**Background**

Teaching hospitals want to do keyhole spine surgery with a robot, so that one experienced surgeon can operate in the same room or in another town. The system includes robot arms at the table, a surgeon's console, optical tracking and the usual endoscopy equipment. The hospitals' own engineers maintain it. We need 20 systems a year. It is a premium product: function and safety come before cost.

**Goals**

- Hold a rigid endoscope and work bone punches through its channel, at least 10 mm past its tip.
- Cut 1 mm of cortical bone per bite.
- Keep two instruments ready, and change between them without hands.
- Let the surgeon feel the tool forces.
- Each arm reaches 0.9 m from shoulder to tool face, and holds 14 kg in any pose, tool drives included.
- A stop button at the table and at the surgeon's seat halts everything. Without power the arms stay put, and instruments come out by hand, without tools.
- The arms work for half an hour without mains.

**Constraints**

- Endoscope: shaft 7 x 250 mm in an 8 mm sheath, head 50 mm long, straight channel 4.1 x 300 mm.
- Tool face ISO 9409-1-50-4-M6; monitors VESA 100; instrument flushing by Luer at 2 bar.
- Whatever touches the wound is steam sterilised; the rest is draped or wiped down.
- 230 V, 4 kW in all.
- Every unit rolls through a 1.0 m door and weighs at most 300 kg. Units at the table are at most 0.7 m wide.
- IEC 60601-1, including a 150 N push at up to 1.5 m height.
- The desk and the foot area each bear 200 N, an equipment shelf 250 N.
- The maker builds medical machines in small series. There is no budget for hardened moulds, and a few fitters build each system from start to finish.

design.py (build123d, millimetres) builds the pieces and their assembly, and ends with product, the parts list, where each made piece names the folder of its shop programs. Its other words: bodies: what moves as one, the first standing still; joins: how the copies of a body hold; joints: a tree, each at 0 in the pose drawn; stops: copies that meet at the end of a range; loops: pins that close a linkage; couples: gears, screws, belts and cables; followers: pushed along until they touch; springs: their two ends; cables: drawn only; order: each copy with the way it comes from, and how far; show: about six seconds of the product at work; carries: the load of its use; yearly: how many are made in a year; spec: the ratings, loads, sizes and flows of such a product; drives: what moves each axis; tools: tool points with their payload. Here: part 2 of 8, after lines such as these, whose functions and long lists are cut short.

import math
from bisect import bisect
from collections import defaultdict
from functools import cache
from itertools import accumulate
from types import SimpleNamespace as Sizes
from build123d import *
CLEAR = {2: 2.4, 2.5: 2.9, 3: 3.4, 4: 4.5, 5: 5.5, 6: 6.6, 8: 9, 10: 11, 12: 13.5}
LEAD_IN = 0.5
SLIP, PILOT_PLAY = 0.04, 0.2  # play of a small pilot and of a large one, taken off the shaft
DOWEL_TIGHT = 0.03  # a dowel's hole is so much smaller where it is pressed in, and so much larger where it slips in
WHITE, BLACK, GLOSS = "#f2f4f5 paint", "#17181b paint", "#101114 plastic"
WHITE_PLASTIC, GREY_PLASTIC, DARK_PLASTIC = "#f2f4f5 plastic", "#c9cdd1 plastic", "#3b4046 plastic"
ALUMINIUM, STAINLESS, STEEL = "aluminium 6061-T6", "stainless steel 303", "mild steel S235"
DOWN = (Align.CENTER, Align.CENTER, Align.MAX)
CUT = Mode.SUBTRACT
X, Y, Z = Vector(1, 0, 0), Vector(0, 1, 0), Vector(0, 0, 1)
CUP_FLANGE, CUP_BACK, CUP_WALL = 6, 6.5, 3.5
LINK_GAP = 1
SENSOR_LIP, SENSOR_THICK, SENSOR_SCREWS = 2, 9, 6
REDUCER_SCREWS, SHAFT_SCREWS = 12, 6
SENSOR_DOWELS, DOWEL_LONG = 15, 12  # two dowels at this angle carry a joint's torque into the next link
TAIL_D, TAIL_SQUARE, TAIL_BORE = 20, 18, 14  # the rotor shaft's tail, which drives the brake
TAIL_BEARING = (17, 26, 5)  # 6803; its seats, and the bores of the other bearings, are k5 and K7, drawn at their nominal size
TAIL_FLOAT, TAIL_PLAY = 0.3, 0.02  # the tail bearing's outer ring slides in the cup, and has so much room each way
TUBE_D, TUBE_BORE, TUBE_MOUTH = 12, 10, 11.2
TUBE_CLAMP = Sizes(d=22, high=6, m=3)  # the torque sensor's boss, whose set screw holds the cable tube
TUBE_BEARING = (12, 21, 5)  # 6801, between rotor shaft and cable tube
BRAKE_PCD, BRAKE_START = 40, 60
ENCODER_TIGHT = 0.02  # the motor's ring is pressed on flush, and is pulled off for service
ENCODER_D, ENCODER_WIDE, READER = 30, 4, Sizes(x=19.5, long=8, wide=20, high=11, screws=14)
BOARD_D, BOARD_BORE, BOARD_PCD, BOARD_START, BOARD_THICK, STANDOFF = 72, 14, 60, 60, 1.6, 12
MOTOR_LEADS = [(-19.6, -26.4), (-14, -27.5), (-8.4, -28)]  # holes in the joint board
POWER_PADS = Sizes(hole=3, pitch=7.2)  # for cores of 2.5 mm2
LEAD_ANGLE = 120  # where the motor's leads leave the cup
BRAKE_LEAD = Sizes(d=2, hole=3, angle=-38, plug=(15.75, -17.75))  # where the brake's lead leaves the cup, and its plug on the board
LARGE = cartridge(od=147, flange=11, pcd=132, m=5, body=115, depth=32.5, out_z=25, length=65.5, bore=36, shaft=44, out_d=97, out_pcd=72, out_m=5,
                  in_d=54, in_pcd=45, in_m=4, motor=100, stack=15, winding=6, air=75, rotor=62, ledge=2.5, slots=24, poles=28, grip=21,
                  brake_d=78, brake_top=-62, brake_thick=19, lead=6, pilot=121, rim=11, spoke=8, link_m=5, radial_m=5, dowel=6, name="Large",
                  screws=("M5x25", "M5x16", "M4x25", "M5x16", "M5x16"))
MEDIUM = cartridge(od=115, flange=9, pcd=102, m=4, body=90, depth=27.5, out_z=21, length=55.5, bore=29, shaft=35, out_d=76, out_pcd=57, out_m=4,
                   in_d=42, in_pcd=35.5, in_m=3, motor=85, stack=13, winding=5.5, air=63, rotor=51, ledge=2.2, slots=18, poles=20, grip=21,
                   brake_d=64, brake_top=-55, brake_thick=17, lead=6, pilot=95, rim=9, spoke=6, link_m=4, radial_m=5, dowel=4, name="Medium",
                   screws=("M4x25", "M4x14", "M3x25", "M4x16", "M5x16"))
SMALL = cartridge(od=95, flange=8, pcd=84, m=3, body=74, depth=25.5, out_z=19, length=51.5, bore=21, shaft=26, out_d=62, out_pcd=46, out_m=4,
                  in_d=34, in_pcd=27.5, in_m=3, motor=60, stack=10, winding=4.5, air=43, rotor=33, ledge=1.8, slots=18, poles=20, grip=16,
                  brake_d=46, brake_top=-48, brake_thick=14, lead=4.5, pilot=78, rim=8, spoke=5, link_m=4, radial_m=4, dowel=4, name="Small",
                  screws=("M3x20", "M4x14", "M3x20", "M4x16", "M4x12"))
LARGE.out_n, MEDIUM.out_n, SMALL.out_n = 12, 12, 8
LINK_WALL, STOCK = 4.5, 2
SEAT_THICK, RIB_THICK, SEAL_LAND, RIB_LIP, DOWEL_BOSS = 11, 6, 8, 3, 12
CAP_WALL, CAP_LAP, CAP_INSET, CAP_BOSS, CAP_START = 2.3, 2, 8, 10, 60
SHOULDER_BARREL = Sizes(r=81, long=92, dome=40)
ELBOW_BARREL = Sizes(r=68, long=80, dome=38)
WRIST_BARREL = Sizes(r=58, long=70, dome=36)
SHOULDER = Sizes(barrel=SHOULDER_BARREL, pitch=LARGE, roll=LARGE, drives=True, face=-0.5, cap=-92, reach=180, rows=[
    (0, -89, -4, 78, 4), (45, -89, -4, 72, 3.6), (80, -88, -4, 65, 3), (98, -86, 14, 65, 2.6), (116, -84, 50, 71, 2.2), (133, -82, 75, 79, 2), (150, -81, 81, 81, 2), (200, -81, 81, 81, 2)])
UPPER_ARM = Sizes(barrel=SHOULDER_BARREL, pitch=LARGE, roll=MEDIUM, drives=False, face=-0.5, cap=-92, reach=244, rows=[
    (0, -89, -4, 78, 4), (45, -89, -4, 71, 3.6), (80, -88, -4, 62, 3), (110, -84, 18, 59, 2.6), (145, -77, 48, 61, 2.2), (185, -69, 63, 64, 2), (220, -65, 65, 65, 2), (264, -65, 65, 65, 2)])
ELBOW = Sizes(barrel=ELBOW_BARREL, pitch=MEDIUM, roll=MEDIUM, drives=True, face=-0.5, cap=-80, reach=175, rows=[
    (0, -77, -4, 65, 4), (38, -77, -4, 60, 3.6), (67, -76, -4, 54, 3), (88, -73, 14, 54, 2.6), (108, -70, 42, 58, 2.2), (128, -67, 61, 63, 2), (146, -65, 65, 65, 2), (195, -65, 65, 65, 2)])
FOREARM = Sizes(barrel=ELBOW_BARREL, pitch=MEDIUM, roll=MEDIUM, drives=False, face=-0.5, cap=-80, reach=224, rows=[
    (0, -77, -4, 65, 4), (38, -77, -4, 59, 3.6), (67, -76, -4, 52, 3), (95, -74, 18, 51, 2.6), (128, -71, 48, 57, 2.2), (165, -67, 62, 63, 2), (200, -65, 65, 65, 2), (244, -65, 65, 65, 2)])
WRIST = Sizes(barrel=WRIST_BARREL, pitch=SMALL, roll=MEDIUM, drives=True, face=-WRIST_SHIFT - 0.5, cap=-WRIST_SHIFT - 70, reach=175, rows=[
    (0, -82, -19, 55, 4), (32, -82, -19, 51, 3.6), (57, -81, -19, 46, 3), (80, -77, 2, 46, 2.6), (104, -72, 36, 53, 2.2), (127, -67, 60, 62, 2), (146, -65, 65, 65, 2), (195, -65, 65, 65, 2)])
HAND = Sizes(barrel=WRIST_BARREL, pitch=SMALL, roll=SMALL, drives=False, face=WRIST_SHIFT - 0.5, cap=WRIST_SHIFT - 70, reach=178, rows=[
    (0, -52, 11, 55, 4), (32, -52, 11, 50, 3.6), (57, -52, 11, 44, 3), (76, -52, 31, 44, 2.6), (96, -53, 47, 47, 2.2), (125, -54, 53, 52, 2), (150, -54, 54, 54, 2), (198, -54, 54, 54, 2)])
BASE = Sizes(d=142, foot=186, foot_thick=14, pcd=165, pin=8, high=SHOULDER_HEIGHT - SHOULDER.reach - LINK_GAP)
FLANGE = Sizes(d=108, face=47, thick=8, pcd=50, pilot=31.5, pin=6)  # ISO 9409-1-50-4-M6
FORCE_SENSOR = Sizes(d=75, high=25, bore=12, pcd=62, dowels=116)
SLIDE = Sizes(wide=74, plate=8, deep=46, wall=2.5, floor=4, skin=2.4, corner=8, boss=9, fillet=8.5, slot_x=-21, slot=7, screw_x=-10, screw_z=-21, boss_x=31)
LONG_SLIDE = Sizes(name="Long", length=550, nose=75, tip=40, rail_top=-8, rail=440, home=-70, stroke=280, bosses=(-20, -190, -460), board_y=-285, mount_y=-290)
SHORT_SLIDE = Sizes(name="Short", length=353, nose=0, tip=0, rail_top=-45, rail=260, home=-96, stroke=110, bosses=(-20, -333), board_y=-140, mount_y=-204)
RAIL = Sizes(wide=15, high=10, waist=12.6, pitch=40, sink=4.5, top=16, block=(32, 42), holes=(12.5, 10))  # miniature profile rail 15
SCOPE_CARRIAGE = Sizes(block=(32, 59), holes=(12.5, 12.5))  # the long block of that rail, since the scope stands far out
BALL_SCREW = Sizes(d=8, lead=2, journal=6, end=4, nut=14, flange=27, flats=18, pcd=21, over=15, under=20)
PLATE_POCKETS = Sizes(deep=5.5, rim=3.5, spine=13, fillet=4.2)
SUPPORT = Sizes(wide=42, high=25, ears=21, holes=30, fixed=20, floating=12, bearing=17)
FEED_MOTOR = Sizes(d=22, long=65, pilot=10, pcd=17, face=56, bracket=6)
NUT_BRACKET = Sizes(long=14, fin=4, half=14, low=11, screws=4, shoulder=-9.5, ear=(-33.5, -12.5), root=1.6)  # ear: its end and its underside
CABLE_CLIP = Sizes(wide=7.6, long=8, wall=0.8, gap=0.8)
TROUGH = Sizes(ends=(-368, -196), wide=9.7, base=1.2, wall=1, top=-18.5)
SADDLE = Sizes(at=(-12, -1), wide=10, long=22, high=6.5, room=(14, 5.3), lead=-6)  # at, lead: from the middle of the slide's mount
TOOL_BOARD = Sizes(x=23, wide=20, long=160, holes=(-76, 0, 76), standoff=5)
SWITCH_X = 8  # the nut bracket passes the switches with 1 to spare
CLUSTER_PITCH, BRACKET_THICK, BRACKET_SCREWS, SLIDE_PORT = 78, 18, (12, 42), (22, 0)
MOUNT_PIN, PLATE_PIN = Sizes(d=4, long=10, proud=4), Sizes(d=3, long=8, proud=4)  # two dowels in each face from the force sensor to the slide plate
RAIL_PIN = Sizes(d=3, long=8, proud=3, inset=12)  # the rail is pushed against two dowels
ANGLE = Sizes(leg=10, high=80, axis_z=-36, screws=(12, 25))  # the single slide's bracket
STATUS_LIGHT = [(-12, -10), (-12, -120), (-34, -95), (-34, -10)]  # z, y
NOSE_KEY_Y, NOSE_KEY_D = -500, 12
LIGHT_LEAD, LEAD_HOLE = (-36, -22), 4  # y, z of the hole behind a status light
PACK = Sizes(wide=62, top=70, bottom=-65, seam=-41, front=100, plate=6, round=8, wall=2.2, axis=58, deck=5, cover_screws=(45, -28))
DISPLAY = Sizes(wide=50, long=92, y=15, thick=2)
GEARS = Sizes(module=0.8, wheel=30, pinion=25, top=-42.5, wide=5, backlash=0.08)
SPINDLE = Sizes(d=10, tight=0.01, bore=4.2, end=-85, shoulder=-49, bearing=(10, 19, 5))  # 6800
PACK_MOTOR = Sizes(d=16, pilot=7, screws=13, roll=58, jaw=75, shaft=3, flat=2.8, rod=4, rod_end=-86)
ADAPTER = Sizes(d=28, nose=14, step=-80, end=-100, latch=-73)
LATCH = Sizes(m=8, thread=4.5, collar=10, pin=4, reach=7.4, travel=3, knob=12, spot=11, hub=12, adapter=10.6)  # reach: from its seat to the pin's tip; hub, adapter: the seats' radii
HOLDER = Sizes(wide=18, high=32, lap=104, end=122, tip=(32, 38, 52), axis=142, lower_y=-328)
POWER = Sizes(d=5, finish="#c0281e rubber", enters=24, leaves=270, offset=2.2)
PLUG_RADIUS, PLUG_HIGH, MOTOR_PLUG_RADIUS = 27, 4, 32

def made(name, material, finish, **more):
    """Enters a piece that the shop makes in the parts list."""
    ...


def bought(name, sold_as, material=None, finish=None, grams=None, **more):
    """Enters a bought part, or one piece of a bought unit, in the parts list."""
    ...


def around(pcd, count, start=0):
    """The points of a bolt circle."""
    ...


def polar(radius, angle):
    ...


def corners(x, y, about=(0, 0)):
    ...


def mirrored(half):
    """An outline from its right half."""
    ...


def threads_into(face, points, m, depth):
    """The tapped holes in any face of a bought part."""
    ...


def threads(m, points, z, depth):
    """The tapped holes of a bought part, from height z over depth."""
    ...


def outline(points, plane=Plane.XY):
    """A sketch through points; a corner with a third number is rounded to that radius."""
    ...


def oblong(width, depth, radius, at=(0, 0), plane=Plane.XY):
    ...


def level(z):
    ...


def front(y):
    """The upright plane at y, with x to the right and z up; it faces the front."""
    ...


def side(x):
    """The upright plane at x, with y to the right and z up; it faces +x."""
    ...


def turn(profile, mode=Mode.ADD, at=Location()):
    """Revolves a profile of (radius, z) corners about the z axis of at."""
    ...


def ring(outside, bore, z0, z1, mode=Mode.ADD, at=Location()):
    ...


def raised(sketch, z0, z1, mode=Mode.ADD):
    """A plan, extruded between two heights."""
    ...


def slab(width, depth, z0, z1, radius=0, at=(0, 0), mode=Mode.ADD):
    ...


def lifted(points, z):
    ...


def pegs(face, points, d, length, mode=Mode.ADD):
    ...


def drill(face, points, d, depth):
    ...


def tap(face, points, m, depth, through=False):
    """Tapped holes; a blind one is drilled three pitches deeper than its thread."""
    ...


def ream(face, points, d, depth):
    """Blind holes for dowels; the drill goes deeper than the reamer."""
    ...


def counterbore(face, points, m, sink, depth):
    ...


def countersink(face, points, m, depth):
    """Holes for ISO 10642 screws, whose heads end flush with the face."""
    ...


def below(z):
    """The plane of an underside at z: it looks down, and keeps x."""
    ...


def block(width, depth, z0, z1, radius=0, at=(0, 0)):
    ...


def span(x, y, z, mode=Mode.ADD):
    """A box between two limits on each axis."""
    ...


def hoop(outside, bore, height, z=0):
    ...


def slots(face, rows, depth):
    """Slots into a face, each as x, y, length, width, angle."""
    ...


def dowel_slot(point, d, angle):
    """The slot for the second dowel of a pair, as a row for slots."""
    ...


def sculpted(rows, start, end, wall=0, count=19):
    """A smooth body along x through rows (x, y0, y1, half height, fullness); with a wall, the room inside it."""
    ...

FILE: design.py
@bought("Tube bearing inner ring", "BEARING 6801")
def make_tube_bearing_inner_ring():
    return hoop(14.9, TUBE_BEARING[0], TUBE_BEARING[2])


@bought("Tube bearing outer ring", "BEARING 6801")
def make_tube_bearing_outer_ring():
    return hoop(TUBE_BEARING[1], 15.4, TUBE_BEARING[2])


@bought("Motor encoder ring", "absolute magnetic encoder ring 30 x 4, bore 17 for a press fit, 18 bit", "ferrite on steel", "black rubber", 12)
def make_motor_encoder_ring():
    return hoop(ENCODER_D, TAIL_BEARING[0] - ENCODER_TIGHT, ENCODER_WIDE)


@bought("Output encoder ring", "absolute magnetic encoder ring 30 x 4, bore 12, 19 bit", "ferrite on steel", "black rubber", 15)
def make_output_encoder_ring():
    return hoop(ENCODER_D, TUBE_D + SLIP, ENCODER_WIDE)


@bought("Encoder reader", "two-track magnetic read head for rings of 30, BiSS-C, 5 V", "potted board", "#1f6b3a plastic", 4)
def make_encoder_reader():
    with BuildPart() as reader:
        slab(READER.long, READER.wide, 0, 3, 1, (READER.x, 0))
        slab(READER.long, READER.screws - 5, 0, READER.high, 0, (READER.x, 0))
        drill(level(3), [(READER.x, y * READER.screws / 2) for y in (-1, 1)], CLEAR[2], 3)
    return reader.part


@bought("Board standoff", "threaded board spacer M3, 12 high, stud 6", "brass", "nickel", 2.5,
        threads=[*threads(3, [(0, 0)], STANDOFF, -7), {"male": True, "d": 3, "pitch": 0.5, "from": [0, 0, 0], "to": [0, 0, -6]}])
def make_board_standoff():
    return standoff(STANDOFF, 6, 7)


def standoff(high, stud, thread):
    with BuildPart() as part:
        with BuildSketch():
            RegularPolygon(2.75, 6, major_radius=False)
        extrude(amount=high)
        Cylinder(1.5, stud, align=DOWN)
        drill(level(high), [(0, 0)], 3, thread)
    return part.part


# ================================================================ Arm joints: made pieces
def cup_profile(j):
    neck, outside = CUP_FLANGE - j.depth - 0.5, max(j.motor / 2 + CUP_WALL, BOARD_PCD / 2 + 5)
    stator_r, seat, lip = j.motor / 2 + 0.025, (TAIL_BEARING[1] + TAIL_PLAY) / 2, j.tail_seat - TAIL_BEARING[2] - TAIL_FLOAT
    return [(TAIL_D / 2 + 1.5, j.back), (outside, j.back, 1), (outside, neck - 3), ((j.pilot - PILOT_PLAY) / 2, neck - 3, 1), ((j.pilot - PILOT_PLAY) / 2, 0),
            (j.od / 2 - 2, 0, LEAD_IN), (j.od / 2 - 2, CUP_FLANGE, LEAD_IN), (j.body / 2 + 0.01, CUP_FLANGE, LEAD_IN), (j.body / 2 + 0.01, neck), (stator_r, neck, LEAD_IN),
            (stator_r, j.stack_foot), (j.motor / 2 - j.ledge, j.stack_foot), (j.motor / 2 - j.ledge, j.floor), (seat, j.floor, 0.3), (seat, lip), (TAIL_D / 2 + 1.5, lip)]


def motor_cup(j):
    """Centres the reducer, and holds stator, brake, read head and board. The reducer locates the rotor shaft, so the tail bearing floats between the lip and the brake."""
    with BuildPart() as cup:
        turn(cup_profile(j))
        drill(level(CUP_FLANGE), around(j.pcd, REDUCER_SCREWS), CLEAR[j.m], CUP_FLANGE)
        drill(level(j.floor), around(BRAKE_PCD, 3, BRAKE_START), CLEAR[3], CUP_BACK)
        drill(level(j.floor), [polar(j.lead_r, LEAD_ANGLE)], j.lead, CUP_BACK)
        drill(level(j.floor), [polar(j.brake_lead_r, BRAKE_LEAD.angle)], BRAKE_LEAD.hole, CUP_BACK)
        tap(level(j.floor), around(BOARD_PCD, 3, BOARD_START), 3, CUP_BACK, through=True)
        tap(level(j.floor), [(READER.x, y * READER.screws / 2) for y in (-1, 1)], 2, CUP_BACK, through=True)
    return cup.part


def shaft_profile(j):
    """The magnets and the tube bearing are bonded with retaining compound, in 0.03 of play."""
    collar, seat, bore, web = j.rotor / 2 + 3, j.rotor / 2 - 0.015, TUBE_BEARING[1] / 2 + 0.015, j.tube_seat + TUBE_BEARING[2]
    mouth = [(j.bore / 2, j.input), (j.bore / 2, web), (bore, web, 0.3)] if j.bore / 2 > bore else [(bore, j.input, 0.3)]
    return [(TAIL_BORE / 2, j.back - 5.5, 0.3), (TAIL_BEARING[0] / 2, j.back - 5.5, 0.3), (TAIL_BEARING[0] / 2, j.tail_seat), (TAIL_D / 2, j.tail_seat, 0.3), (TAIL_D / 2, j.shaft_end),
            (seat, j.shaft_end, 0.3), (seat, j.stack_top + 2), (collar, j.stack_top + 2), (collar, j.input + 3, 0.3), (j.in_d / 2 + 0.01, j.input + 3, 0.3), (j.in_d / 2 + 0.01, j.input),
            *mouth, (bore, j.tube_seat), (bore - 1.5, j.tube_seat), (bore - 1.5, j.tube_seat - 1), (TAIL_BORE / 2, j.tube_seat - 1)]


def rotor_shaft(j):
    with BuildPart() as shaft:
        turn(shaft_profile(j))
        drill(level(j.input), around(j.in_pcd, SHAFT_SCREWS), CLEAR[j.in_m], j.grip)
        with BuildSketch(level(j.tail_seat)):
            Circle(TAIL_D)
            Rectangle(TAIL_SQUARE, TAIL_SQUARE, mode=CUT)
        extrude(amount=j.brake_top - j.tail_seat, mode=CUT)
    return shaft.part


def sensor_profile(j):
    outside, low = (j.skirt - PILOT_PLAY) / 2, j.out - SENSOR_LIP
    return [(TUBE_D / 2 + 0.025, j.out + 2, 0.3), (j.shaft / 2 + 1, j.out + 2), (j.shaft / 2 + 1, j.out), (j.out_d / 2 + 0.01, j.out), (j.out_d / 2 + 0.01, low, 0.3),
            (outside, low, LEAD_IN), (outside, j.top, LEAD_IN), (TUBE_CLAMP.d / 2, j.top), (TUBE_CLAMP.d / 2, j.tube_top, LEAD_IN), (TUBE_D / 2 + 0.025, j.tube_top, 0.3)]


def torque_sensor(j):
    """A hub on the reducer's output and a rim in the next link, joined by six spokes that carry the gauges.
    With its screws out and the set screw loose it lifts off the cable tube, and bares the screws of the cartridge."""
    inner, outer = j.out_d / 2 + 2, j.skirt / 2 - j.rim
    with BuildPart() as sensor:
        turn(sensor_profile(j))
        with BuildSketch(level(j.top)):
            Circle(outer)
            Circle(inner, mode=CUT)
            with PolarLocations(outer / 2, SENSOR_SCREWS, 30):
                Rectangle(outer + 2, j.spoke, mode=CUT)
            fillet(vertices(), 3.2)
        extrude(amount=-SENSOR_THICK - SENSOR_LIP, mode=CUT)
        drill(level(j.top), around(j.out_pcd, j.out_n), CLEAR[j.out_m], SENSOR_THICK)
        tap(level(j.top), around(j.link_pcd, SENSOR_SCREWS, 30), j.link_m, SENSOR_THICK + SENSOR_LIP, through=True)
        drill(level(j.top), dowel_points(j), j.dowel - DOWEL_TIGHT, SENSOR_THICK + SENSOR_LIP)
        for place in radial_places(j, j.skirt / 2):
            tap(Plane(place), [(0, 0)], j.radial_m, j.rim + 1, through=True)
        tap(Plane(clamp_place(j)), [(0, 0)], TUBE_CLAMP.m, TUBE_CLAMP.d / 2, through=True)
    return sensor.part


def clamp_place(j):
    """Where the cable tube's set screw stands: its key passes between two screw heads."""
    return Rot(0, 0, 1.5 * 360 / j.out_n) * Pos(TUBE_CLAMP.d / 2, 0, (j.top + j.tube_top) / 2) * Rot(0, 90, 0)


def dowel_points(j):
    return around(j.link_pcd, 2, SENSOR_DOWELS)


def radial_places(j, radius):
    """Where the screws of a roll joint stand, round the sensor's rim."""
    return [Rot(0, 0, 360 * k / SENSOR_SCREWS) * Pos(radius, 0, j.radial_z) * Rot(0, 90, 0) for k in range(SENSOR_SCREWS)]


def tube_ends(j):
    return j.back - READER.high, j.tube_top


def cable_tube_profile(j):
    (low, high), mouth = tube_ends(j), (TUBE_MOUTH - TUBE_BORE) / 2
    return [(TUBE_BORE / 2, low, mouth), (TUBE_D / 2, low), (TUBE_D / 2, high), (TUBE_BORE / 2, high, mouth)]


def cable_tube(j):
    """Lines the spinning bore, and turns the output's encoder ring, with which it draws out at the back; both mouths are countersunk and tumbled smooth for the cables."""
    with BuildPart() as tube:
        turn(cable_tube_profile(j))
    return tube.part


@made("Large motor cup", ALUMINIUM, "anodised aluminium")
def make_large_motor_cup():
    return motor_cup(LARGE)


@made("Large rotor shaft", STAINLESS, "stainless steel")
def make_large_rotor_shaft():
    return rotor_shaft(LARGE)


@made("Large torque sensor", "aluminium 7075-T6", "aluminium")
def make_large_torque_sensor():
    return torque_sensor(LARGE)


@made("Large cable tube", "stainless steel 304", "stainless steel")
def make_large_cable_tube():
    return cable_tube(LARGE)


@made("Medium motor cup", ALUMINIUM, "anodised aluminium")
def make_medium_motor_cup():
    return motor_cup(MEDIUM)


@made("Medium rotor shaft", STAINLESS, "stainless steel")
def make_medium_rotor_shaft():
    return rotor_shaft(MEDIUM)


@made("Medium torque sensor", "aluminium 7075-T6", "aluminium")
def make_medium_torque_sensor():
    return torque_sensor(MEDIUM)


@made("Medium cable tube", "stainless steel 304", "stainless steel")
def make_medium_cable_tube():
    return cable_tube(MEDIUM)


@made("Small motor cup", ALUMINIUM, "anodised aluminium")
def make_small_motor_cup():
    return motor_cup(SMALL)


@made("Small rotor shaft", STAINLESS, "stainless steel")
def make_small_rotor_shaft():
    return rotor_shaft(SMALL)


@made("Small torque sensor", "aluminium 7075-T6", "aluminium")
def make_small_torque_sensor():
    return torque_sensor(SMALL)


@made("Small cable tube", "stainless steel 304", "stainless steel")
def make_small_cable_tube():
    return cable_tube(SMALL)


@made("Joint board", "FR4", "green")
def make_joint_board():
    with BuildPart() as board:
        ring(BOARD_D, BOARD_BORE, 0, BOARD_THICK)
        drill(level(BOARD_THICK), around(BOARD_PCD, 3, BOARD_START), 3.2, BOARD_THICK)
        drill(level(BOARD_THICK), MOTOR_LEADS, 1.55, BOARD_THICK)
        (x0, y0), (x1, y1) = (polar(PLUG_RADIUS, -angle) for angle in (POWER.enters, POWER.leaves))
        drill(level(BOARD_THICK), [point for half in (-POWER_PADS.pitch / 2, POWER_PADS.pitch / 2) for point in ((x0, y0 + half), (x1 + half, y1))], POWER_PADS.hole, BOARD_THICK)
    return board.part


# ================================================================ Arm links
def pitch_axis(k):
    """The pitch joint in a link: z leaves the link through its joint face."""
    return Pos(0, k.face, 0) * Rot(-90, 0, 0)


def roll_axis(k):
    """The roll joint in a link: z leaves the link through its end face."""
    return Pos(k.reach, 0, 0) * Rot(0, 90, 0)


def skirt_seat(k):
    """The output of the roll joint that a link's skirt covers."""
    return roll_axis(k) * Pos(0, 0, LINK_GAP) * Rot(180, 0, 0)


def cap_axis(k):
    return Pos(0, k.cap, 0) * Rot(90, 0, 0)


def cap_screws(barrel):
    return around(2 * (barrel.r - CAP_INSET), 3, CAP_START)


def link_skin(k):
    """The outside of the casting, with stock on its three faces."""
    with BuildPart() as skin:
        ring(2 * k.barrel.r, 0, k.cap - k.face - STOCK, STOCK, at=pitch_axis(k))
        add(sculpted(k.rows, 0, k.reach + STOCK))
    return skin.part


def link_room(k):
    """What the core leaves hollow: all but the wall, the seats, and the bosses of the cap."""
    j, n, r, past = k.pitch, k.roll, k.barrel.r, STOCK + 1
    with BuildPart() as room:
        ring(2 * (r - LINK_WALL), 0, k.cap - k.face - past, past, at=pitch_axis(k))
        add(sculpted(k.rows, 0, k.reach + past, LINK_WALL))
        if k.drives:
            turn([(j.pilot / 2 - STOCK, past), (j.pilot / 2 - STOCK, -SEAT_THICK), (r + 2, -SEAT_THICK), (r + 10, 0), (r + 10, past)], CUT, pitch_axis(k))
            shoulder, bore = LINK_GAP - n.top, n.skirt / 2 - STOCK
            turn([(bore, past), (bore, shoulder + STOCK), (bore - 3, shoulder + STOCK), (bore - 3, shoulder - 3), (bore + 10, shoulder - 10), (bore + 10, past)], CUT, roll_axis(k))
            for angle in (SENSOR_DOWELS, SENSOR_DOWELS + 180):
                boss = oblong(2 * DOWEL_BOSS, DOWEL_BOSS, DOWEL_BOSS / 2 - 1, ((n.link_pcd + DOWEL_BOSS) / 2, 0), Plane(skirt_seat(k) * Rot(0, 0, angle) * Pos(0, 0, n.top - STOCK)))
                extrude(boss, STOCK + RIB_THICK + 1, mode=CUT)
        else:
            seat, bore = LINK_GAP - j.top, j.skirt / 2 - STOCK
            turn([(bore, past), (bore, -SEAL_LAND), (r + 2, -SEAL_LAND - 2), (r + 10, 0), (r + 10, past)], CUT, pitch_axis(k))
            turn([(j.link_pcd / 2 - 7, seat + STOCK), (bore, seat + STOCK), (bore, seat + RIB_LIP), (r - 1, seat + RIB_LIP), (r - 1, seat - RIB_THICK - 1), (j.link_pcd / 2 - 7, seat - RIB_THICK - 1)], CUT, pitch_axis(k))
            turn([(n.pilot / 2 - STOCK, past), (n.pilot / 2 - STOCK, -SEAT_THICK), (n.od, -SEAT_THICK - 10), (n.od, past)], CUT, roll_axis(k))
        pegs(Plane(cap_axis(k)).offset(-CAP_BOSS), cap_screws(k.barrel), CAP_BOSS, CAP_BOSS + past, CUT)
    return room.part


def motor_seat(j, at, blind=False):
    """Pilot bore and bolt circle for a cartridge."""
    turn([(0, 0), (j.pilot / 2 + LEAD_IN, 0), (j.pilot / 2, -LEAD_IN), (j.pilot / 2, -SEAT_THICK - 3), (0, -SEAT_THICK - 3)], CUT, at)
    tap(Plane(at), around(j.pcd, REDUCER_SCREWS), j.m, 2 * j.m if blind else SEAT_THICK + 3.5, through=not blind)


def skirt_bore(j, at):
    """The bore over seal and sensor, down to the shoulder on which the sensor seats."""
    turn([(0, 0), (j.skirt / 2 + LEAD_IN, 0), (j.skirt / 2, -LEAD_IN), (j.skirt / 2, LINK_GAP - j.top), (0, LINK_GAP - j.top)], CUT, at)


def skirt_screws(k):
    """The radial screws of a link's skirt; their heads lie just under its surface."""
    return [skirt_seat(k) * place for place in radial_places(k.roll, k.rows[-1][3] - 0.4)]


def link(k):
    j, r = k.pitch, k.barrel.r
    with BuildPart() as part:
        add(link_skin(k))
        add(link_room(k), mode=CUT)
        ring(2 * r + 2, 0, 0, 2 * STOCK, CUT, pitch_axis(k))
        ring(4 * r, 0, 0, 2 * STOCK, CUT, roll_axis(k))
        spigot = r - CAP_WALL - 0.2
        turn([(0, 0), (spigot, 0), (spigot, -CAP_LAP), (r + 1, -CAP_LAP), (r + 1, 2 * STOCK), (0, 2 * STOCK)], CUT, cap_axis(k))
        tap(Plane(cap_axis(k)), cap_screws(k.barrel), 3, 6.5)
        if k.drives:
            motor_seat(j, pitch_axis(k))
            skirt_bore(k.roll, roll_axis(k))
            drill(Plane(skirt_seat(k)).offset(k.roll.top + RIB_THICK + 2), dowel_points(k.roll), k.roll.dowel + DOWEL_TIGHT, RIB_THICK + 3)
            for place in skirt_screws(k):
                countersink(Plane(place), [(0, 0)], k.roll.radial_m, 9)
        else:
            skirt_bore(j, pitch_axis(k))
            heads = Plane(pitch_axis(k) * Pos(0, 0, LINK_GAP - j.top - RIB_THICK - 2) * Rot(180, 0, 0))
            counterbore(heads, around(j.link_pcd, SENSOR_SCREWS, 30), j.link_m, 2, RIB_THICK + 3)
            drill(heads, dowel_points(j), j.dowel + DOWEL_TIGHT, RIB_THICK + 3)
            motor_seat(k.roll, roll_axis(k))
    return part.part


@made("Shoulder link", "aluminium A356", WHITE)
def make_shoulder_link():
    return link(SHOULDER)


@made("Upper arm link", "aluminium A356", WHITE)
def make_upper_arm_link():
    return link(UPPER_ARM)


@made("Elbow link", "aluminium A356", WHITE)
def make_elbow_link():
    return link(ELBOW)


@made("Forearm link", "aluminium A356", WHITE)
def make_forearm_link():
    return link(FOREARM)


@made("Wrist link", "aluminium A356", WHITE)
def make_wrist_link():
    return link(WRIST)


@made("Hand link", "aluminium A356", WHITE)
def make_hand_link():
    return link(HAND)


def base_skin():
    with BuildPart() as skin:
        turn([(0, -STOCK), (BASE.foot / 2, -STOCK), (BASE.foot / 2, BASE.foot_thick - 1), (BASE.d / 2 + 4, BASE.foot_thick + STOCK), (BASE.d / 2, BASE.foot_thick + 8),
              (BASE.d / 2, BASE.high + STOCK), (0, BASE.high + STOCK)])
    return skin.part


def base_room():
    inner, mouth = BASE.d / 2 - LINK_WALL - 0.5, LARGE.pilot / 2 - STOCK
    with BuildPart() as room:
        turn([(0, -STOCK - 1), (inner, -STOCK - 1), (inner, BASE.high - SEAT_THICK - 6), (mouth, BASE.high - SEAT_THICK), (mouth, BASE.high + STOCK + 1), (0, BASE.high + STOCK + 1)])
    return room.part


@made("Arm base", "aluminium A356", WHITE)
def make_arm_base():
    with BuildPart() as base:
        add(base_skin())
        add(base_room(), mode=CUT)
        ring(BASE.foot + 2, 0, -2 * STOCK, 0, CUT)
        ring(BASE.foot, 0, BASE.high, BASE.high + 2 * STOCK, CUT)
        motor_seat(LARGE, Pos(0, 0, BASE.high), blind=True)
        drill(level(BASE.foot_thick + 4), around(BASE.pcd, 4, 45), CLEAR[10], BASE.foot_thick + 4)
        drill(level(BASE.foot_thick + 8), around(BASE.pcd, 4, 45), 17, 10)
        first, second = around(BASE.pcd, 2)
        drill(level(BASE.foot_thick + 4), [first], BASE.pin + DOWEL_TIGHT, BASE.foot_thick + 4)
        slots(level(BASE.foot_thick + 4), [dowel_slot(second, BASE.pin, 0)], BASE.foot_thick + 4)
    return base.part


def dome(r, high, z):
    """Half the section of a cap, from its rim at z to its crown."""
    points = [(r * math.cos(t) ** 0.85, high * math.sin(t) ** 0.85) for t in (math.radians(a) for a in (18, 36, 54, 72))]
    with BuildSketch(Plane.XZ) as sketch:
        with BuildLine():
            Polyline((0, high), (0, z), (r, z), (r, 0))
            Spline((r, 0), *points, (0, high), tangents=[(0, 1), (-1, 0)], tangent_scalars=[0.6, 1])
        make_face()
    return sketch.sketch


def joint_cap(barrel):
    """The dome that closes a barrel; it laps over the casting's spigot."""
    with BuildPart() as cap:
        revolve(dome(barrel.r, barrel.dome, -CAP_LAP + 0.2), Axis.Z)
        revolve(dome(barrel.r - CAP_WALL, barrel.dome - CAP_WALL, -CAP_LAP - 1), Axis.Z, mode=CUT)
        with BuildPart():
            pegs(Plane.XY, cap_screws(barrel), 2 * CAP_INSET - 3, barrel.dome)
            revolve(dome(barrel.r - 1, barrel.dome - 1, -1), Axis.Z, mode=Mode.INTERSECT)
        counterbore(level(barrel.dome), cap_screws(barrel), 3, barrel.dome - 3, barrel.dome)
    return cap.part


@made("Shoulder cap", "PA12", WHITE)
def make_shoulder_cap():
    return joint_cap(SHOULDER_BARREL)


@made("Elbow cap", "PA12", WHITE)
def make_elbow_cap():
    return joint_cap(ELBOW_BARREL)


@made("Wrist cap", "PA12", WHITE)
def make_wrist_cap():
    return joint_cap(WRIST_BARREL)


def flange_profile():
    under, bore = FLANGE.face - FLANGE.thick, SMALL.skirt / 2
    return [(bore, LINK_GAP, LEAD_IN), (FLANGE.d / 2, LINK_GAP, LEAD_IN), (FLANGE.d / 2, FLANGE.face, 6), (FLANGE.pilot / 2, FLANGE.face, LEAD_IN), (FLANGE.pilot / 2, under),
            (bore - SMALL.rim, under), (bore - SMALL.rim, SMALL.top), (bore, SMALL.top)]


@made("Tool flange", ALUMINIUM, "anodised aluminium")
def make_tool_flange():
    """Its face is ISO 9409-1-50-4-M6."""
    with BuildPart() as flange:
        turn(flange_profile())
        tap(level(FLANGE.face), around(FLANGE.pcd, 4), 6, FLANGE.thick, through=True)
        drill(level(FLANGE.face), [polar(FLANGE.pcd / 2, 45)], FLANGE.pin - DOWEL_TIGHT, FLANGE.thick)
        ream(-Z, lifted(dowel_points(SMALL), SMALL.top), SMALL.dowel + DOWEL_TIGHT, DOWEL_LONG / 2 + 1)
        for place in radial_places(SMALL, FLANGE.d / 2 - 0.4):
            countersink(Plane(place), [(0, 0)], SMALL.radial_m, 8)
    return flange.part


def sensor_pins(turned=0):
    return around(FORCE_SENSOR.pcd, 2, FORCE_SENSOR.dowels + turned)


def sensor_slot(turned=0):
    return dowel_slot(sensor_pins(turned)[1], MOUNT_PIN.d, FORCE_SENSOR.dowels + turned)


@bought("Force sensor", "six-axis force and torque sensor 75 x 25, 500 N and 40 N m, CAN, 12 to 48 V, for ISO 9409-1-50-4-M6", "stainless steel", "stainless steel", 380,
        threads=threads(5, around(FORCE_SENSOR.pcd, 4, 45), FORCE_SENSOR.high, -9))
def make_force_sensor():
    r, pilot = FORCE_SENSOR.d / 2, (FLANGE.pilot - SLIP) / 2
    with BuildPart() as sensor:
        turn([(FORCE_SENSOR.bore / 2, -3), (pilot, -3, LEAD_IN), (pilot, 0), (r, 0, LEAD_IN), (r, 15), (r - 1, 15), (r - 1, 16), (r, 16), (r, FORCE_SENSOR.high, LEAD_IN), (FORCE_SENSOR.bore / 2, FORCE_SENSOR.high)])
        counterbore(level(FORCE_SENSOR.high), around(FLANGE.pcd, 4), 6, FORCE_SENSOR.high - 9, FORCE_SENSOR.high)
        drill(level(FORCE_SENSOR.high), around(FORCE_SENSOR.pcd, 4, 45), 5, 9)
        drill(level(FORCE_SENSOR.high), sensor_pins(), MOUNT_PIN.d, MOUNT_PIN.long - MOUNT_PIN.proud)
        slots(level(7), [dowel_slot(polar(FLANGE.pcd / 2, 45), FLANGE.pin, 45)], 7)  # the pilot centres it, and the flange's dowel only turns it
    return sensor.part

# ================================================================ Slides
def slide_outline(s, inset=0, plane=Plane.XY):
    half, low = SLIDE.wide / 2 - inset, inset - s.length
    foot = [(half, low + s.nose, 150 - inset), (s.tip / 2 - inset, low, SLIDE.corner + 2 - inset)] if s.nose else [(half, low, SLIDE.corner - inset)]
    return outline(mirrored([(half, -inset, SLIDE.corner - inset), *foot]), plane)


def thread_ends(s):
    return s.home + BALL_SCREW.over, s.home - s.stroke - BALL_SCREW.under


def rail_holes(s):
    count = int((s.rail - 12) // RAIL.pitch) + 1
    return [(0, s.rail_top - s.rail / 2 + RAIL.pitch * (k - (count - 1) / 2)) for k in range(count)]


def support_holes(y):
    return [(SLIDE.screw_x + x * SUPPORT.holes / 2, y) for x in (-1, 1)]


def support_rows(s):
    """The middles of floating support, fixed support and motor bracket."""
    top, foot = thread_ends(s)
    return top + SUPPORT.floating / 2, foot - SUPPORT.fixed / 2, foot - FEED_MOTOR.face + FEED_MOTOR.bracket / 2


def housing_screws(s):
    """Along the stroke they stand on the right only: the left side is the flat cable's lane."""
    return [(x * SLIDE.boss_x, y) for y in s.bosses for x in (-1, 1) if x > 0 or not s.home > y > s.home - s.stroke]


def plate_pins(s):
    return [(SLIDE.boss_x, s.bosses[0] + SLIDE.boss - 1), (SLIDE.boss_x, s.bosses[-1] + SLIDE.boss - 1)]


def rail_pins(s):
    return [((RAIL.wide + RAIL_PIN.d) / 2, y) for y in (s.rail_top - RAIL_PIN.inset, s.rail_top - s.rail + RAIL_PIN.inset)]


def board_posts(s):
    return [(TOOL_BOARD.x, s.board_y + y) for y in TOOL_BOARD.holes]


def switch_points(s):
    return [(SWITCH_X, s.home), (SWITCH_X, s.home - s.stroke)]


def lower_holder_screws():
    return corners(RAIL.holes[0], RAIL.holes[1], (0, HOLDER.lower_y))


def plate_pockets(s):
    """The back of a plate is hollow on both sides of the rail, between the seats of what is screwed to it."""
    p = PLATE_POCKETS
    wide, seats = (SLIDE.wide - p.spine) / 2 - p.rim, [(0, 2 * p.rim), (-s.length, 2 * max(s.nose, p.rim)), *((y, SLIDE.boss) for y in s.bosses)]
    seats += [*zip(support_rows(s), (SUPPORT.floating, SUPPORT.fixed, FEED_MOTOR.bracket)), *[(HOLDER.lower_y, RAIL.block[1])] * (not s.nose)]
    for hand, more in ((-1, []), (1, [(y, SLIDE.boss) for _, y in board_posts(s) + switch_points(s) + plate_pins(s) + rail_pins(s)])):
        low = -s.length
        for start, end in sorted((y - long / 2, y + long / 2) for y, long in seats + more):
            if start - low > 3 * p.fillet:
                slab(wide, start - low, -SLIDE.plate, p.deep - SLIDE.plate, p.fillet, (hand * (p.spine + wide) / 2, (start + low) / 2), CUT)
            low = max(low, end)


def slide_plate(s):
    """Carries the rail in front, and screw, motor and board behind."""
    with BuildPart() as plate:
        extrude(slide_outline(s), -SLIDE.plate)
        plate_pockets(s)
        slab(SLIDE.slot, s.stroke + 32, -SLIDE.plate, 0, SLIDE.slot / 2 - 0.01, (SLIDE.slot_x, s.home - s.stroke / 2 + 4), CUT)
        tap(Z, lifted(rail_holes(s), 0), 3, SLIDE.plate, through=True)
        behind = [point for y in support_rows(s) for point in support_holes(y)] + housing_screws(s) + board_posts(s) + switch_points(s)
        tap(-Z, lifted(behind, -SLIDE.plate), 3, 4.8)
        ream(-Z, lifted(plate_pins(s), -SLIDE.plate), PLATE_PIN.d - DOWEL_TIGHT, PLATE_PIN.long - PLATE_PIN.proud)
        drill(Z, lifted(rail_pins(s), 0), RAIL_PIN.d - DOWEL_TIGHT, SLIDE.plate)
        if s.nose:
            drill(Z, [(0, NOSE_KEY_Y, 0)], NOSE_KEY_D + 0.2, 1.5)
            drill(Z, [(0, NOSE_KEY_Y, 0)], LEAD_HOLE, SLIDE.plate)
        else:
            tap(Z, lifted(lower_holder_screws(), 0), 3, SLIDE.plate, through=True)
    return plate.part


def mount_screws(s):
    return corners(*(BRACKET_SCREWS if s.nose else ANGLE.screws), (0, s.mount_y))


def mount_pins(s, at=None):
    x, y = at or (0, s.mount_y)
    return [(x, y + k * (BRACKET_SCREWS if s.nose else ANGLE.screws)[1]) for k in (-1, 1)]


def housing_room(s, pad=0):
    """The plan of a housing's inside; with pad, what lies beyond the thick floor at its mount."""
    with BuildSketch() as room:
        add(slide_outline(s, SLIDE.wall))
        for x, y in housing_screws(s) + plate_pins(s):
            with Locations((x + math.copysign(SLIDE.boss / 2, x), y)):
                SlotOverall(2 * SLIDE.boss, SLIDE.boss, mode=CUT)
        if pad:
            add(oblong(2 * SLIDE.wide, pad, 0, (0, s.mount_y)), mode=CUT)
        offset(amount=-SLIDE.fillet)
        offset(amount=SLIDE.fillet)
    return room.sketch


def slide_housing(s):
    floor = SLIDE.floor - SLIDE.deep
    with BuildPart() as housing:
        extrude(slide_outline(s, 0, level(-SLIDE.deep)), SLIDE.deep - SLIDE.plate)
        chamfer(housing.edges().group_by(Axis.Z)[0], 2)
        raised(housing_room(s), floor, 0, CUT)
        raised(housing_room(s, 2 * (mount_screws(s)[-1][1] - s.mount_y) + 20), SLIDE.skin - SLIDE.deep, floor, CUT)
        counterbore(-Z, lifted(housing_screws(s), -SLIDE.deep), 3, 7, SLIDE.deep)
        drill(Z, lifted(mount_screws(s), floor), CLEAR[4], SLIDE.floor)
        drill(Z, lifted(mount_pins(s), floor), MOUNT_PIN.d + DOWEL_TIGHT, SLIDE.floor)
        first, second = plate_pins(s)
        ream(Z, lifted([first], -SLIDE.plate), PLATE_PIN.d + DOWEL_TIGHT, PLATE_PIN.proud + 1)
        slots(level(-SLIDE.plate), [dowel_slot(second, PLATE_PIN.d, 90)], PLATE_PIN.proud + 1)
        for hand in (1, -1) if s.nose else (1,):
            drill(hand * X, [(hand * SLIDE.wide / 2, *LIGHT_LEAD)], LEAD_HOLE, SLIDE.wall + 3)
        if s.nose:
            drill(Z, [(SLIDE_PORT[0], s.mount_y, floor)], 16, SLIDE.floor)
        else:
            drill(-X, [(-SLIDE.wide / 2, s.mount_y, ANGLE.axis_z)], 10, SLIDE.wall + 1)
    return housing.part


@made("Long slide plate", ALUMINIUM, "#141518 paint")
def make_long_slide_plate():
    return slide_plate(LONG_SLIDE)


@made("Short slide plate", ALUMINIUM, "#141518 paint")
def make_short_slide_plate():
    return slide_plate(SHORT_SLIDE)


@made("Long slide housing", ALUMINIUM, WHITE)
def make_long_slide_housing():
    return slide_housing(LONG_SLIDE)


@made("Short slide housing", ALUMINIUM, WHITE)
def make_short_slide_housing():
    return slide_housing(SHORT_SLIDE)


def rail_section(play=0):
    w, waist = RAIL.wide / 2 + play, RAIL.waist / 2 + play
    return mirrored([(w, 0), (w, 5), (waist, 6), (waist, 7.5), (w, 8.5), (w, RAIL.high + play)])


def rail(s):
    with BuildPart() as part:
        extrude(outline(rail_section(), front(s.rail_top)), s.rail)
        drill(Z, lifted(rail_holes(s), RAIL.high), 3.5, RAIL.high)
        drill(Z, lifted(rail_holes(s), RAIL.high), 6, RAIL.sink)
    return part.part


def rail_carriage(c):
    with BuildPart() as part:
        slab(*c.block, 4, RAIL.top)
        extrude(outline(rail_section(0.04), front(c.block[1])), 2 * c.block[1], mode=CUT)
        drill(Z, lifted(corners(*c.holes), RAIL.top), 3, 4.5)
    return part.part


def ball_screw(s):
    """Along z from the shoulder at its fixed bearing."""
    top, foot = thread_ends(s)
    r, journal, end = BALL_SCREW.d / 2, BALL_SCREW.journal / 2, BALL_SCREW.end / 2
    with BuildPart() as screw:
        turn([(0, -38), (end, -38, 0.3), (end, -30), (journal, -30), (journal, 0), (r, 0, 0.4), (r, top - foot, 0.4), (journal, top - foot), (journal, top - foot + 9, 0.5), (0, top - foot + 9)])
    return screw.part


def nut_holes():
    return [polar(BALL_SCREW.pcd / 2, angle) for angle in (30, 150, 210, 330)]


def ball_nut():
    """Its flange seats on z = 0."""
    with BuildPart() as nut:
        ring(BALL_SCREW.flange, 0, -4, 0)
        slab(BALL_SCREW.flange, BALL_SCREW.flats, -4, 0, mode=Mode.INTERSECT)
        ring(BALL_SCREW.nut - 0.02, 0, 0, 12)
        drill(level(12), [(0, 0)], BALL_SCREW.d + 0.1, 16)
        drill(level(0), nut_holes(), CLEAR[3], 4)
    return nut.part


for _s, _c, _block, _grams in ((LONG_SLIDE, RAIL, "block, 4.6 kN", 59), (SHORT_SLIDE, SCOPE_CARRIAGE, "long block, 6.4 kN, 57 N m in pitch", 92)):
    _rail, _screw = f"miniature guide rail 15 x {_s.rail} with one {_block}", f"ball screw 8 x 2 with flanged nut, thread {_s.stroke + BALL_SCREW.over + BALL_SCREW.under} long"
    bought(f"{_s.name} rail", _rail, "bearing steel", "bright steel", round(1.06 * _s.rail))
    bought(f"{_s.name} rail block", _rail, "bearing steel", "ground steel", _grams, threads=threads(3, corners(*_c.holes), RAIL.top, -4.5))
    bought(f"{_s.name} ball screw", _screw, "bearing steel", "bright steel", round(0.39 * _s.stroke + 22))
    bought(f"{_s.name} ball nut", _screw, "bearing steel", "grey steel", 19)


def make_long_rail():
    return rail(LONG_SLIDE)


def make_short_rail():
    return rail(SHORT_SLIDE)


def make_long_rail_block():
    return rail_carriage(RAIL)


def make_short_rail_block():
    return rail_carriage(SCOPE_CARRIAGE)


def make_long_ball_screw():
    return ball_screw(LONG_SLIDE)


def make_short_ball_screw():
    return ball_screw(SHORT_SLIDE)


make_long_ball_nut = make_short_ball_nut = ball_nut


def pillow(length):
    """A block behind the slide plate, with its two screws; the ball screw's axis is y."""
    height = -SLIDE.plate - SLIDE.screw_z
    ears, half = height - SUPPORT.ears, SUPPORT.wide / 2
    extrude(outline(mirrored([(half, height), (half, ears), (10, ears, 5.2), (6, height - SUPPORT.high)]), front(0)), length / 2, both=True)
    drill(Z, [(x * SUPPORT.holes / 2, 0, height) for x in (-1, 1)], CLEAR[3], SUPPORT.high)


def support(length):
    with BuildPart() as part:
        pillow(length)
        drill(Y, [(0, length / 2, 0)], SUPPORT.bearing - 6, length)
        drill(Y, [(0, length / 2 - 2, 0)], SUPPORT.bearing, length - 4)
    return part.part


def support_ring(length, nut=0):
    r, bore = SUPPORT.bearing / 2 - 0.05, (BALL_SCREW.journal - 0.01) / 2
    with BuildPart() as part:
        turn([(bore, length / 2), (5, length / 2), (5, length / 2 - 2.05), (r, length / 2 - 2.05), (r, 2.05 - length / 2), (5, 2.05 - length / 2), (5, -length / 2 - nut), (bore, -length / 2 - nut)], at=Rot(-90, 0, 0))
    return part.part


@bought("Fixed support", "screw support unit 6, fixed side: two angular ball bearings and lock nut", "steel", "blackened steel", 110)
def make_fixed_support():
    return support(SUPPORT.fixed)


@bought("Fixed support ring", "screw support unit 6, fixed side: two angular ball bearings and lock nut", "bearing steel", "bright steel", 20)
def make_fixed_support_ring():
    return support_ring(SUPPORT.fixed, 7)


@bought("Floating support", "screw support unit 6, floating side: one ball bearing", "steel", "blackened steel", 62)
def make_floating_support():
    return support(SUPPORT.floating)


@bought("Floating support ring", "screw support unit 6, floating side: one ball bearing", "bearing steel", "bright steel", 8)
def make_floating_support_ring():
    return support_ring(SUPPORT.floating)


@made("Motor bracket", ALUMINIUM, "aluminium")
def make_motor_bracket():
    with BuildPart() as bracket:
        pillow(FEED_MOTOR.bracket)
        drill(Y, [(0, FEED_MOTOR.bracket / 2, 0)], FEED_MOTOR.pilot, FEED_MOTOR.bracket)
        drill(Y, [(x * FEED_MOTOR.pcd / 2, FEED_MOTOR.bracket / 2, 0) for x in (-1, 1)], CLEAR[2], FEED_MOTOR.bracket)
    return bracket.part


def motor_case(d, length, pilot, pcd, shaft, depth):
    """A small motor: its face lies on z = 0 and looks down."""
    with BuildPart() as case:
        turn([(shaft / 2 + 0.03, -1.5), ((pilot - SLIP) / 2, -1.5, 0.3), ((pilot - SLIP) / 2, 0), (d / 2, 0, 0.3), (d / 2, 0.7 * length), (d / 2 - 0.5, 0.7 * length),
              (d / 2 - 0.5, length, 1), (0, length), (0, depth), (shaft / 2 + 0.03, depth)])
        drill(below(0), around(pcd, 2), 2, 4.5)
    return case.part


# The feed's brake holds 55 N at the carriage: five times the weight of pack and tool, and little enough to push the tool out of the wound by hand without power.
FEED_MOTOR_NAME = "brushless servo motor 22 mm, 24 V 12 W, 0.04 N m, 3000 rpm, with encoder and power-off brake 0.015 N m"
ROLL_MOTOR_NAME = "brushless planetary gear motor 16 mm, 24 V 8 W, 100 to 1, 0.45 N m, with encoder"
JAW_DRIVE_NAME = "brushless ball screw actuator 16 mm, 24 V 8 W, 19 to 1, lead 2, 200 N, 400 N peak, stroke 8, with encoder"


@bought("Feed motor", FEED_MOTOR_NAME, "steel", "blackened steel", 125, threads=threads(2, around(FEED_MOTOR.pcd, 2), 0, 4.5))
def make_feed_motor():
    return motor_case(FEED_MOTOR.d, FEED_MOTOR.long, FEED_MOTOR.pilot, FEED_MOTOR.pcd, BALL_SCREW.end, 30)


@bought("Feed motor shaft", FEED_MOTOR_NAME, "steel", "bright steel", 4.4)
def make_feed_motor_shaft():
    return hoop(BALL_SCREW.end, 0, 44.9, -15)


COUPLING_SCREWS = [(6, 0, 3), (6, 0, 15)]


@bought("Feed coupling", "bellows coupling 12 x 18 for set screws, bores 4 and 4, 0.3 N m", "aluminium", "aluminium", 4, threads=threads_into(X, COUPLING_SCREWS, 3, 4))
def make_feed_coupling():
    with BuildPart() as coupling:
        turn([(2, 0), (6, 0, 0.3), (6, 6), (5, 6), (5, 12), (6, 12), (6, 18, 0.3), (2, 18)])
        drill(X, COUPLING_SCREWS, 3, 6)
    return coupling.part


def fin_screws():
    return [(SLIDE.slot_x - NUT_BRACKET.fin / 2, y * NUT_BRACKET.screws, RAIL.top + PACK.plate / 2) for y in (-1, 1)]


@made("Nut bracket", ALUMINIUM, "aluminium")
def make_nut_bracket():
    """Holds the ball nut behind the plate."""
    x, z, half, shoulder, (end, under), root = SLIDE.screw_x, SLIDE.screw_z, NUT_BRACKET.half, NUT_BRACKET.shoulder, NUT_BRACKET.ear, NUT_BRACKET.root
    left, right, top = SLIDE.slot_x - NUT_BRACKET.fin / 2, SLIDE.slot_x + NUT_BRACKET.fin / 2, RAIL.top + PACK.plate
    with BuildPart() as bracket:
        extrude(outline([(x - half, z - NUT_BRACKET.low, 2), (x + half, z - NUT_BRACKET.low, 2), (x + half, shoulder, 1), (right, shoulder, 3), (right, top), (left, top),
                         (left, shoulder, root), (end, shoulder), (end, under), (x - half, under, root)], front(NUT_BRACKET.long / 2)), NUT_BRACKET.long)
        drill(Y, [(x, NUT_BRACKET.long / 2, z)], BALL_SCREW.nut, NUT_BRACKET.long)
        tap(-Y, [(x + u, -NUT_BRACKET.long / 2, z + v) for u, v in nut_holes()], 3, 7)
        drill(-X, fin_screws(), CLEAR[3], NUT_BRACKET.fin)
    return bracket.part


@made("Cable trough", "PA12", GREY_PLASTIC)
def make_cable_trough():
    """The flat cable rolls in it, between its wall and the housing's, apart from screw and nut. The loop has a radius of 13, and travels half the stroke."""
    t, outer, floor = TROUGH, SLIDE.wall - SLIDE.wide / 2, SLIDE.floor - SLIDE.deep
    with BuildPart() as trough:
        span((outer, outer + t.wide), t.ends, (floor, t.top))
        span((outer, outer + t.wide - t.wall), t.ends, (floor + t.base, t.top), CUT)
    return trough.part


@bought("Cable clip", "self-adhesive clip for a flat cable 6 wide", "PA6", WHITE_PLASTIC, 0.2)
def make_cable_clip():
    c = CABLE_CLIP
    with BuildPart() as clip:
        slab(c.wide, c.long, 0, 2 * c.wall + c.gap)
        slab(c.wide, c.long, c.wall, c.wall + c.gap, 0, (-c.wall, 0), CUT)
    return clip.part


@bought("Lead saddle", "self-adhesive cable saddle 22 x 10, for leads to 5", "PA6", WHITE_PLASTIC, 0.8)
def make_lead_saddle():
    """It keeps the leads on the floor of the short slide, 3.5 under the nut bracket"""
    with BuildPart() as saddle:
        slab(SADDLE.wide, SADDLE.long, 0, SADDLE.high)
        slab(SADDLE.wide, SADDLE.room[0], 0, SADDLE.room[1], mode=CUT)
    return saddle.part


@bought("Limit switch", "miniature inductive proximity sensor 6 x 18, 2 mm on all metals, 24 V, NPN open collector, NC", "PBT", "#e08a1e plastic", 3)
def make_limit_switch():
    with BuildPart() as switch:
        slab(6, 18, 0, 6, 1)
        drill(level(6), [(0, 0)], CLEAR[3], 6)
    return switch.part


@bought("Short standoff", "threaded board spacer M3, 5 high, stud 4", "brass", "nickel", 1.2,
        threads=[*threads(3, [(0, 0)], TOOL_BOARD.standoff, -4), {"male": True, "d": 3, "pitch": 0.5, "from": [0, 0, 0], "to": [0, 0, -4]}])
def make_short_standoff():
    return standoff(TOOL_BOARD.standoff, 4, 4)


@made("Tool board", "FR4", "green")
def make_tool_board():
    """Drives feed, roll and jaw of one slide"""
    with BuildPart() as board:
        slab(TOOL_BOARD.wide, TOOL_BOARD.long, 0, BOARD_THICK)
        drill(level(BOARD_THICK), [(0, y) for y in TOOL_BOARD.holes], 3.2, BOARD_THICK)
    return board.part


@bought("Status light", "self-adhesive LED light guide 110 x 22, 24 V 1 W", "acrylic", "#0d1b45 plastic", 3)
def make_status_light():
    with BuildPart() as light:
        extrude(outline([(y, z, 2) for z, y in STATUS_LIGHT], side(0)), 0.5, both=True)
    return light.part


@bought("Nose key", "flat capacitive key 12, self-adhesive, 3.3 V", "PC", DARK_PLASTIC, 1)
def make_nose_key():
    return hoop(NOSE_KEY_D, 0, 2)


@made("Nose guard", "PA12", WHITE)
def make_nose_guard():
    with BuildPart() as guard:
        slab(26, 9, 0, 7, 3)
        fillet(guard.edges().group_by(Axis.Z)[-1], 2)
    return guard.part


@made("Cluster bracket", ALUMINIUM, "anodised aluminium")
def make_cluster_bracket():
    """Carries three slides on the force sensor."""
    with BuildPart() as bracket:
        slab(2 * CLUSTER_PITCH + 70, 2 * BRACKET_SCREWS[1] + 18, 0, BRACKET_THICK, 12)
        for x, y in corners(1, 1):
            slab(74, 23, 3, BRACKET_THICK, 6, (x * (CLUSTER_PITCH - 6), y * 24), CUT)
            slab(CLUSTER_PITCH - 2 * BRACKET_SCREWS[0] - 12, 20, 0, BRACKET_THICK, 6, (x * CLUSTER_PITCH / 2, y * (BRACKET_SCREWS[1] + 7.5)), CUT)
        for y in (-1, 1):
            slab(26, 23, 3, BRACKET_THICK, 6, (0, y * 24), CUT)
        slab(2 * CLUSTER_PITCH + 24, 18, 4, BRACKET_THICK, 8.9, (SLIDE_PORT[0] - 2, 0), CUT)
        drill(level(BRACKET_THICK), [(0, 0)], 16, BRACKET_THICK)
        counterbore(level(BRACKET_THICK), around(FORCE_SENSOR.pcd, 4, 45), 5, 10, BRACKET_THICK)
        tap(level(BRACKET_THICK), [p for k in (-1, 0, 1) for p in corners(*BRACKET_SCREWS, (k * CLUSTER_PITCH, 0))], 4, 9)
        drill(level(BRACKET_THICK), sensor_pins(90)[:1], MOUNT_PIN.d + DOWEL_TIGHT, BRACKET_THICK)
        slots(level(MOUNT_PIN.proud + 1), [sensor_slot(90)], MOUNT_PIN.proud + 1)
        ream(level(BRACKET_THICK), [p for k in (-1, 0, 1) for p in mount_pins(LONG_SLIDE, (k * CLUSTER_PITCH, 0))], MOUNT_PIN.d - DOWEL_TIGHT, MOUNT_PIN.long - MOUNT_PIN.proud)
    return bracket.part


def angle_face():
    """Where the force sensor lies against the single bracket."""
    return Plane((-SLIDE.wide / 2 - 1.5 - ANGLE.leg, 0, ANGLE.axis_z), Y, X)


def angle_screws():
    return [(-SLIDE.wide / 2, y, ANGLE.axis_z + z) for y, z in around(FORCE_SENSOR.pcd, 4, 45)]


@made("Single bracket", ALUMINIUM, "anodised aluminium")
def make_single_bracket():
    """An angle from the force sensor to the back of the short slide."""
    inner, outer, back = -SLIDE.wide / 2 - 1.5, -SLIDE.wide / 2 - 1.5 - ANGLE.leg, -SLIDE.deep
    reach = FORCE_SENSOR.d / 2 - 4
    with BuildPart() as bracket:
        extrude(outline([(outer, ANGLE.axis_z + reach, 3), (inner, ANGLE.axis_z + reach, 3), (inner, back, 4), (24, back, 2), (24, back - 7, 2), (inner, back - 7, 4),
                         (inner, ANGLE.axis_z - reach, 3), (outer, ANGLE.axis_z - reach, 3)], front(ANGLE.high / 2 - 6)), ANGLE.high - 12)
        drill(-X, [(outer, 0, ANGLE.axis_z)], 12, ANGLE.leg)
        counterbore(X, [(inner + 4, y, z) for _, y, z in angle_screws()], 5, 9.5, ANGLE.leg + 4)
        tap(Z, lifted(corners(*ANGLE.screws), back), 4, 7, through=True)
        drill(Z, lifted(mount_pins(SHORT_SLIDE, (0, 0)), back), MOUNT_PIN.d - DOWEL_TIGHT, 7)
        drill(-X, [(outer, y, ANGLE.axis_z + z) for y, z in sensor_pins()[:1]], MOUNT_PIN.d + DOWEL_TIGHT, ANGLE.leg)
        slots(angle_face().offset(MOUNT_PIN.proud + 1), [sensor_slot()], MOUNT_PIN.proud + 1)
    return bracket.part


# ================================================================ Drive packs, tools and holders
def block_screws():
    return [(x * 21, (PACK.bottom + PACK.seam) / 2) for x in (-1, 1)]


def cover_screws(x):
    return [(x * PACK.wide / 2, y, RAIL.top + PACK.plate / 2 + 0.5) for y in PACK.cover_screws]


def fin_seat():
    """The notch of a carriage for the nut bracket's fin and the flat cable."""
    face = SLIDE.slot_x + NUT_BRACKET.fin / 2
    slab(30, 30, RAIL.top, RAIL.top + 3 * PACK.plate, 3, (face - 15, 3), CUT)
    tap(-X, [(face, y, z) for _, y, z in fin_screws()], 3, 5)
    drill(Z, lifted(corners(*RAIL.holes), RAIL.top + PACK.plate), CLEAR[3], PACK.plate)


@made("Pack plate", ALUMINIUM, "aluminium")
def make_pack_plate():
    half, top = PACK.wide / 2 - PACK.wall - 0.1, PACK.top - PACK.wall - 0.5
    with BuildPart() as plate:
        slab(2 * half, top - PACK.bottom, RAIL.top, RAIL.top + PACK.plate, 6.5, (0, (top + PACK.bottom) / 2))
        fin_seat()
        for y, long in ((PACK.cover_screws[0] - 3, 38), (PACK.seam + 3, 40)):
            slab(32, long, RAIL.top, RAIL.top + PACK.plate, 6, (0, y), CUT)
        drill(Z, lifted(block_screws(), RAIL.top + PACK.plate), CLEAR[4], PACK.plate)
        for x in (-1, 1):
            tap(x * X, [(x * half, y, z) for _, y, z in cover_screws(x)], 2.5, 5)
    return plate.part


def pinion_z():
    return PACK.axis + GEARS.module * (GEARS.wheel + GEARS.pinion) / 2


def deck_screws(y):
    return [(x * 21, y, z) for x in (-1, 1) for z in (RAIL.top + 26, PACK.front - 12)]


def pack_section(inset, y):
    half = PACK.wide / 2 - inset
    return outline(mirrored([(half, RAIL.top + PACK.plate + inset / 5), (half, PACK.front - 1.4 * inset, PACK.round - inset)]), front(y))


@made("Gear block", ALUMINIUM, WHITE)
def make_gear_block():
    """The foot of a pack: spindle bearings, and the pocket of the roll gears."""
    _, outside, width = SPINDLE.bearing
    with BuildPart() as part:
        extrude(pack_section(0, PACK.seam), PACK.seam - PACK.bottom)
        chamfer(part.edges().group_by(Axis.Y)[0], 2)
        extrude(oblong(29, pinion_z() - PACK.axis + 29, 14.49, (0, (pinion_z() + PACK.axis) / 2), front(PACK.seam)), PACK.seam - SPINDLE.shoulder, mode=CUT)
        for x, z, wide, high in ((-22.5, 65, 11, 36), (22.5, 65, 11, 36), (0, 33, 32, 15)):
            extrude(oblong(wide, high, 5.2, (x, z), front(PACK.seam)), PACK.seam - PACK.bottom - 4, mode=CUT)
        drill(Y, [(0, SPINDLE.shoulder, PACK.axis)], outside, width)
        drill(-Y, [(0, PACK.bottom, PACK.axis)], outside, width)
        drill(Y, [(0, PACK.seam, PACK.axis)], outside - 3, PACK.seam - PACK.bottom)
        tap(Y, deck_screws(PACK.seam), 3, 6)
        tap(-Z, lifted(block_screws(), RAIL.top + PACK.plate), 4, 9)
    return part.part


def motor_screws(z, y):
    return [(x * PACK_MOTOR.screws / 2, y, z) for x in (-1, 1)]


@made("Motor deck", ALUMINIUM, "aluminium")
def make_motor_deck():
    """Closes the gear pocket and carries both small motors"""
    top = PACK.seam + PACK.deck
    with BuildPart() as deck:
        extrude(pack_section(PACK.wall + 0.3, top), PACK.deck)
        drill(Y, deck_screws(top), CLEAR[3], PACK.deck)
        for z in (PACK.axis, pinion_z()):
            drill(Y, [(0, top, z)], PACK_MOTOR.pilot, PACK.deck)
            counterbore(-Y, motor_screws(z, PACK.seam), 2, 2.5, PACK.deck)
    return deck.part


@made("Pack cover", "PA12", WHITE)
def make_pack_cover():
    long, middle = PACK.top - PACK.seam + 20, (PACK.top + PACK.seam) / 2 - 10
    with BuildPart() as cover:
        slab(PACK.wide, long, RAIL.top - 1, PACK.front, PACK.round, (0, middle))
        fillet(cover.edges().group_by(Axis.Z)[-1], PACK.round - 2)
        with BuildPart(mode=CUT) as room:
            slab(PACK.wide - 2 * PACK.wall, long - 2 * PACK.wall, 0, PACK.front - 3, PACK.round - PACK.wall, (0, middle))
            fillet(room.edges().group_by(Axis.Z)[-1], 3)
        span((-PACK.wide, PACK.wide), (PACK.bottom, PACK.seam + 0.3), (0, 2 * PACK.front), CUT)
        slab(DISPLAY.wide - 3.6, DISPLAY.long + 0.4, PACK.front - 1.2, PACK.front, 4.2, (0, DISPLAY.y), CUT)
        drill(Z, [(15, DISPLAY.y + 30, PACK.front)], 6, 4)
        for x in (-1, 1):
            drill(x * X, cover_screws(x), CLEAR[2.5], PACK.wall)
    return cover.part


@bought("Pack display", "OLED display 46 x 92 with cover glass, 5 V", "glass", GLOSS, 20)
def make_pack_display():
    return block(DISPLAY.wide - 4, DISPLAY.long, 0, DISPLAY.thick, 4)


def gear_outline(teeth, z):
    """Involute teeth, 20 degrees; one points along x."""
    pitch = GEARS.module * teeth / 2
    base, tip, root = pitch * math.cos(math.radians(20)), pitch + GEARS.module, pitch - 1.25 * GEARS.module
    involute = lambda r: math.degrees(math.tan(a := math.acos(min(base / r, 1))) - a)
    half = lambda r: 90 / teeth - math.degrees(GEARS.backlash / 2 / pitch) + involute(pitch) - involute(r)
    radii = (root, (root + pitch) / 2, pitch, tip)
    with BuildSketch(level(z)) as sketch:
        with BuildLine():
            for k in range(teeth):
                middle = 360 * k / teeth
                for flank in (-1, 1):
                    Spline(*[polar(r, middle + flank * half(r)) for r in radii])
                ThreePointArc(polar(tip, middle - half(tip)), polar(tip, middle), polar(tip, middle + half(tip)))
                ThreePointArc(polar(root, middle + half(root)), polar(root, middle + 180 / teeth), polar(root, middle + 360 / teeth - half(root)))
        make_face()
    return sketch.sketch


def spindle_profile():
    r, tip, low = (SPINDLE.d + SPINDLE.tight) / 2, GEARS.module * (GEARS.wheel / 2 + 1), GEARS.top - GEARS.wide
    return [(SPINDLE.bore / 2, SPINDLE.end), (r, SPINDLE.end, LEAD_IN), (r, SPINDLE.shoulder), (r + 1.3, SPINDLE.shoulder), (r + 1.3, low), (tip, low), (tip, GEARS.top), (SPINDLE.bore / 2, GEARS.top)]


@made("Spindle", STAINLESS, "stainless steel")
def make_spindle():
    with BuildPart() as spindle:
        turn(spindle_profile())
        ring(4 * SPINDLE.d, SPINDLE.d + 4, GEARS.top - GEARS.wide, GEARS.top, CUT)
        extrude(gear_outline(GEARS.wheel, GEARS.top), -GEARS.wide)
        drill(level(GEARS.top), [(0, 0)], SPINDLE.bore, GEARS.wide)
        drill(X, [(LATCH.adapter, 0, ADAPTER.latch)], LATCH.pin + 0.1, LATCH.reach + 0.1)
    return spindle.part
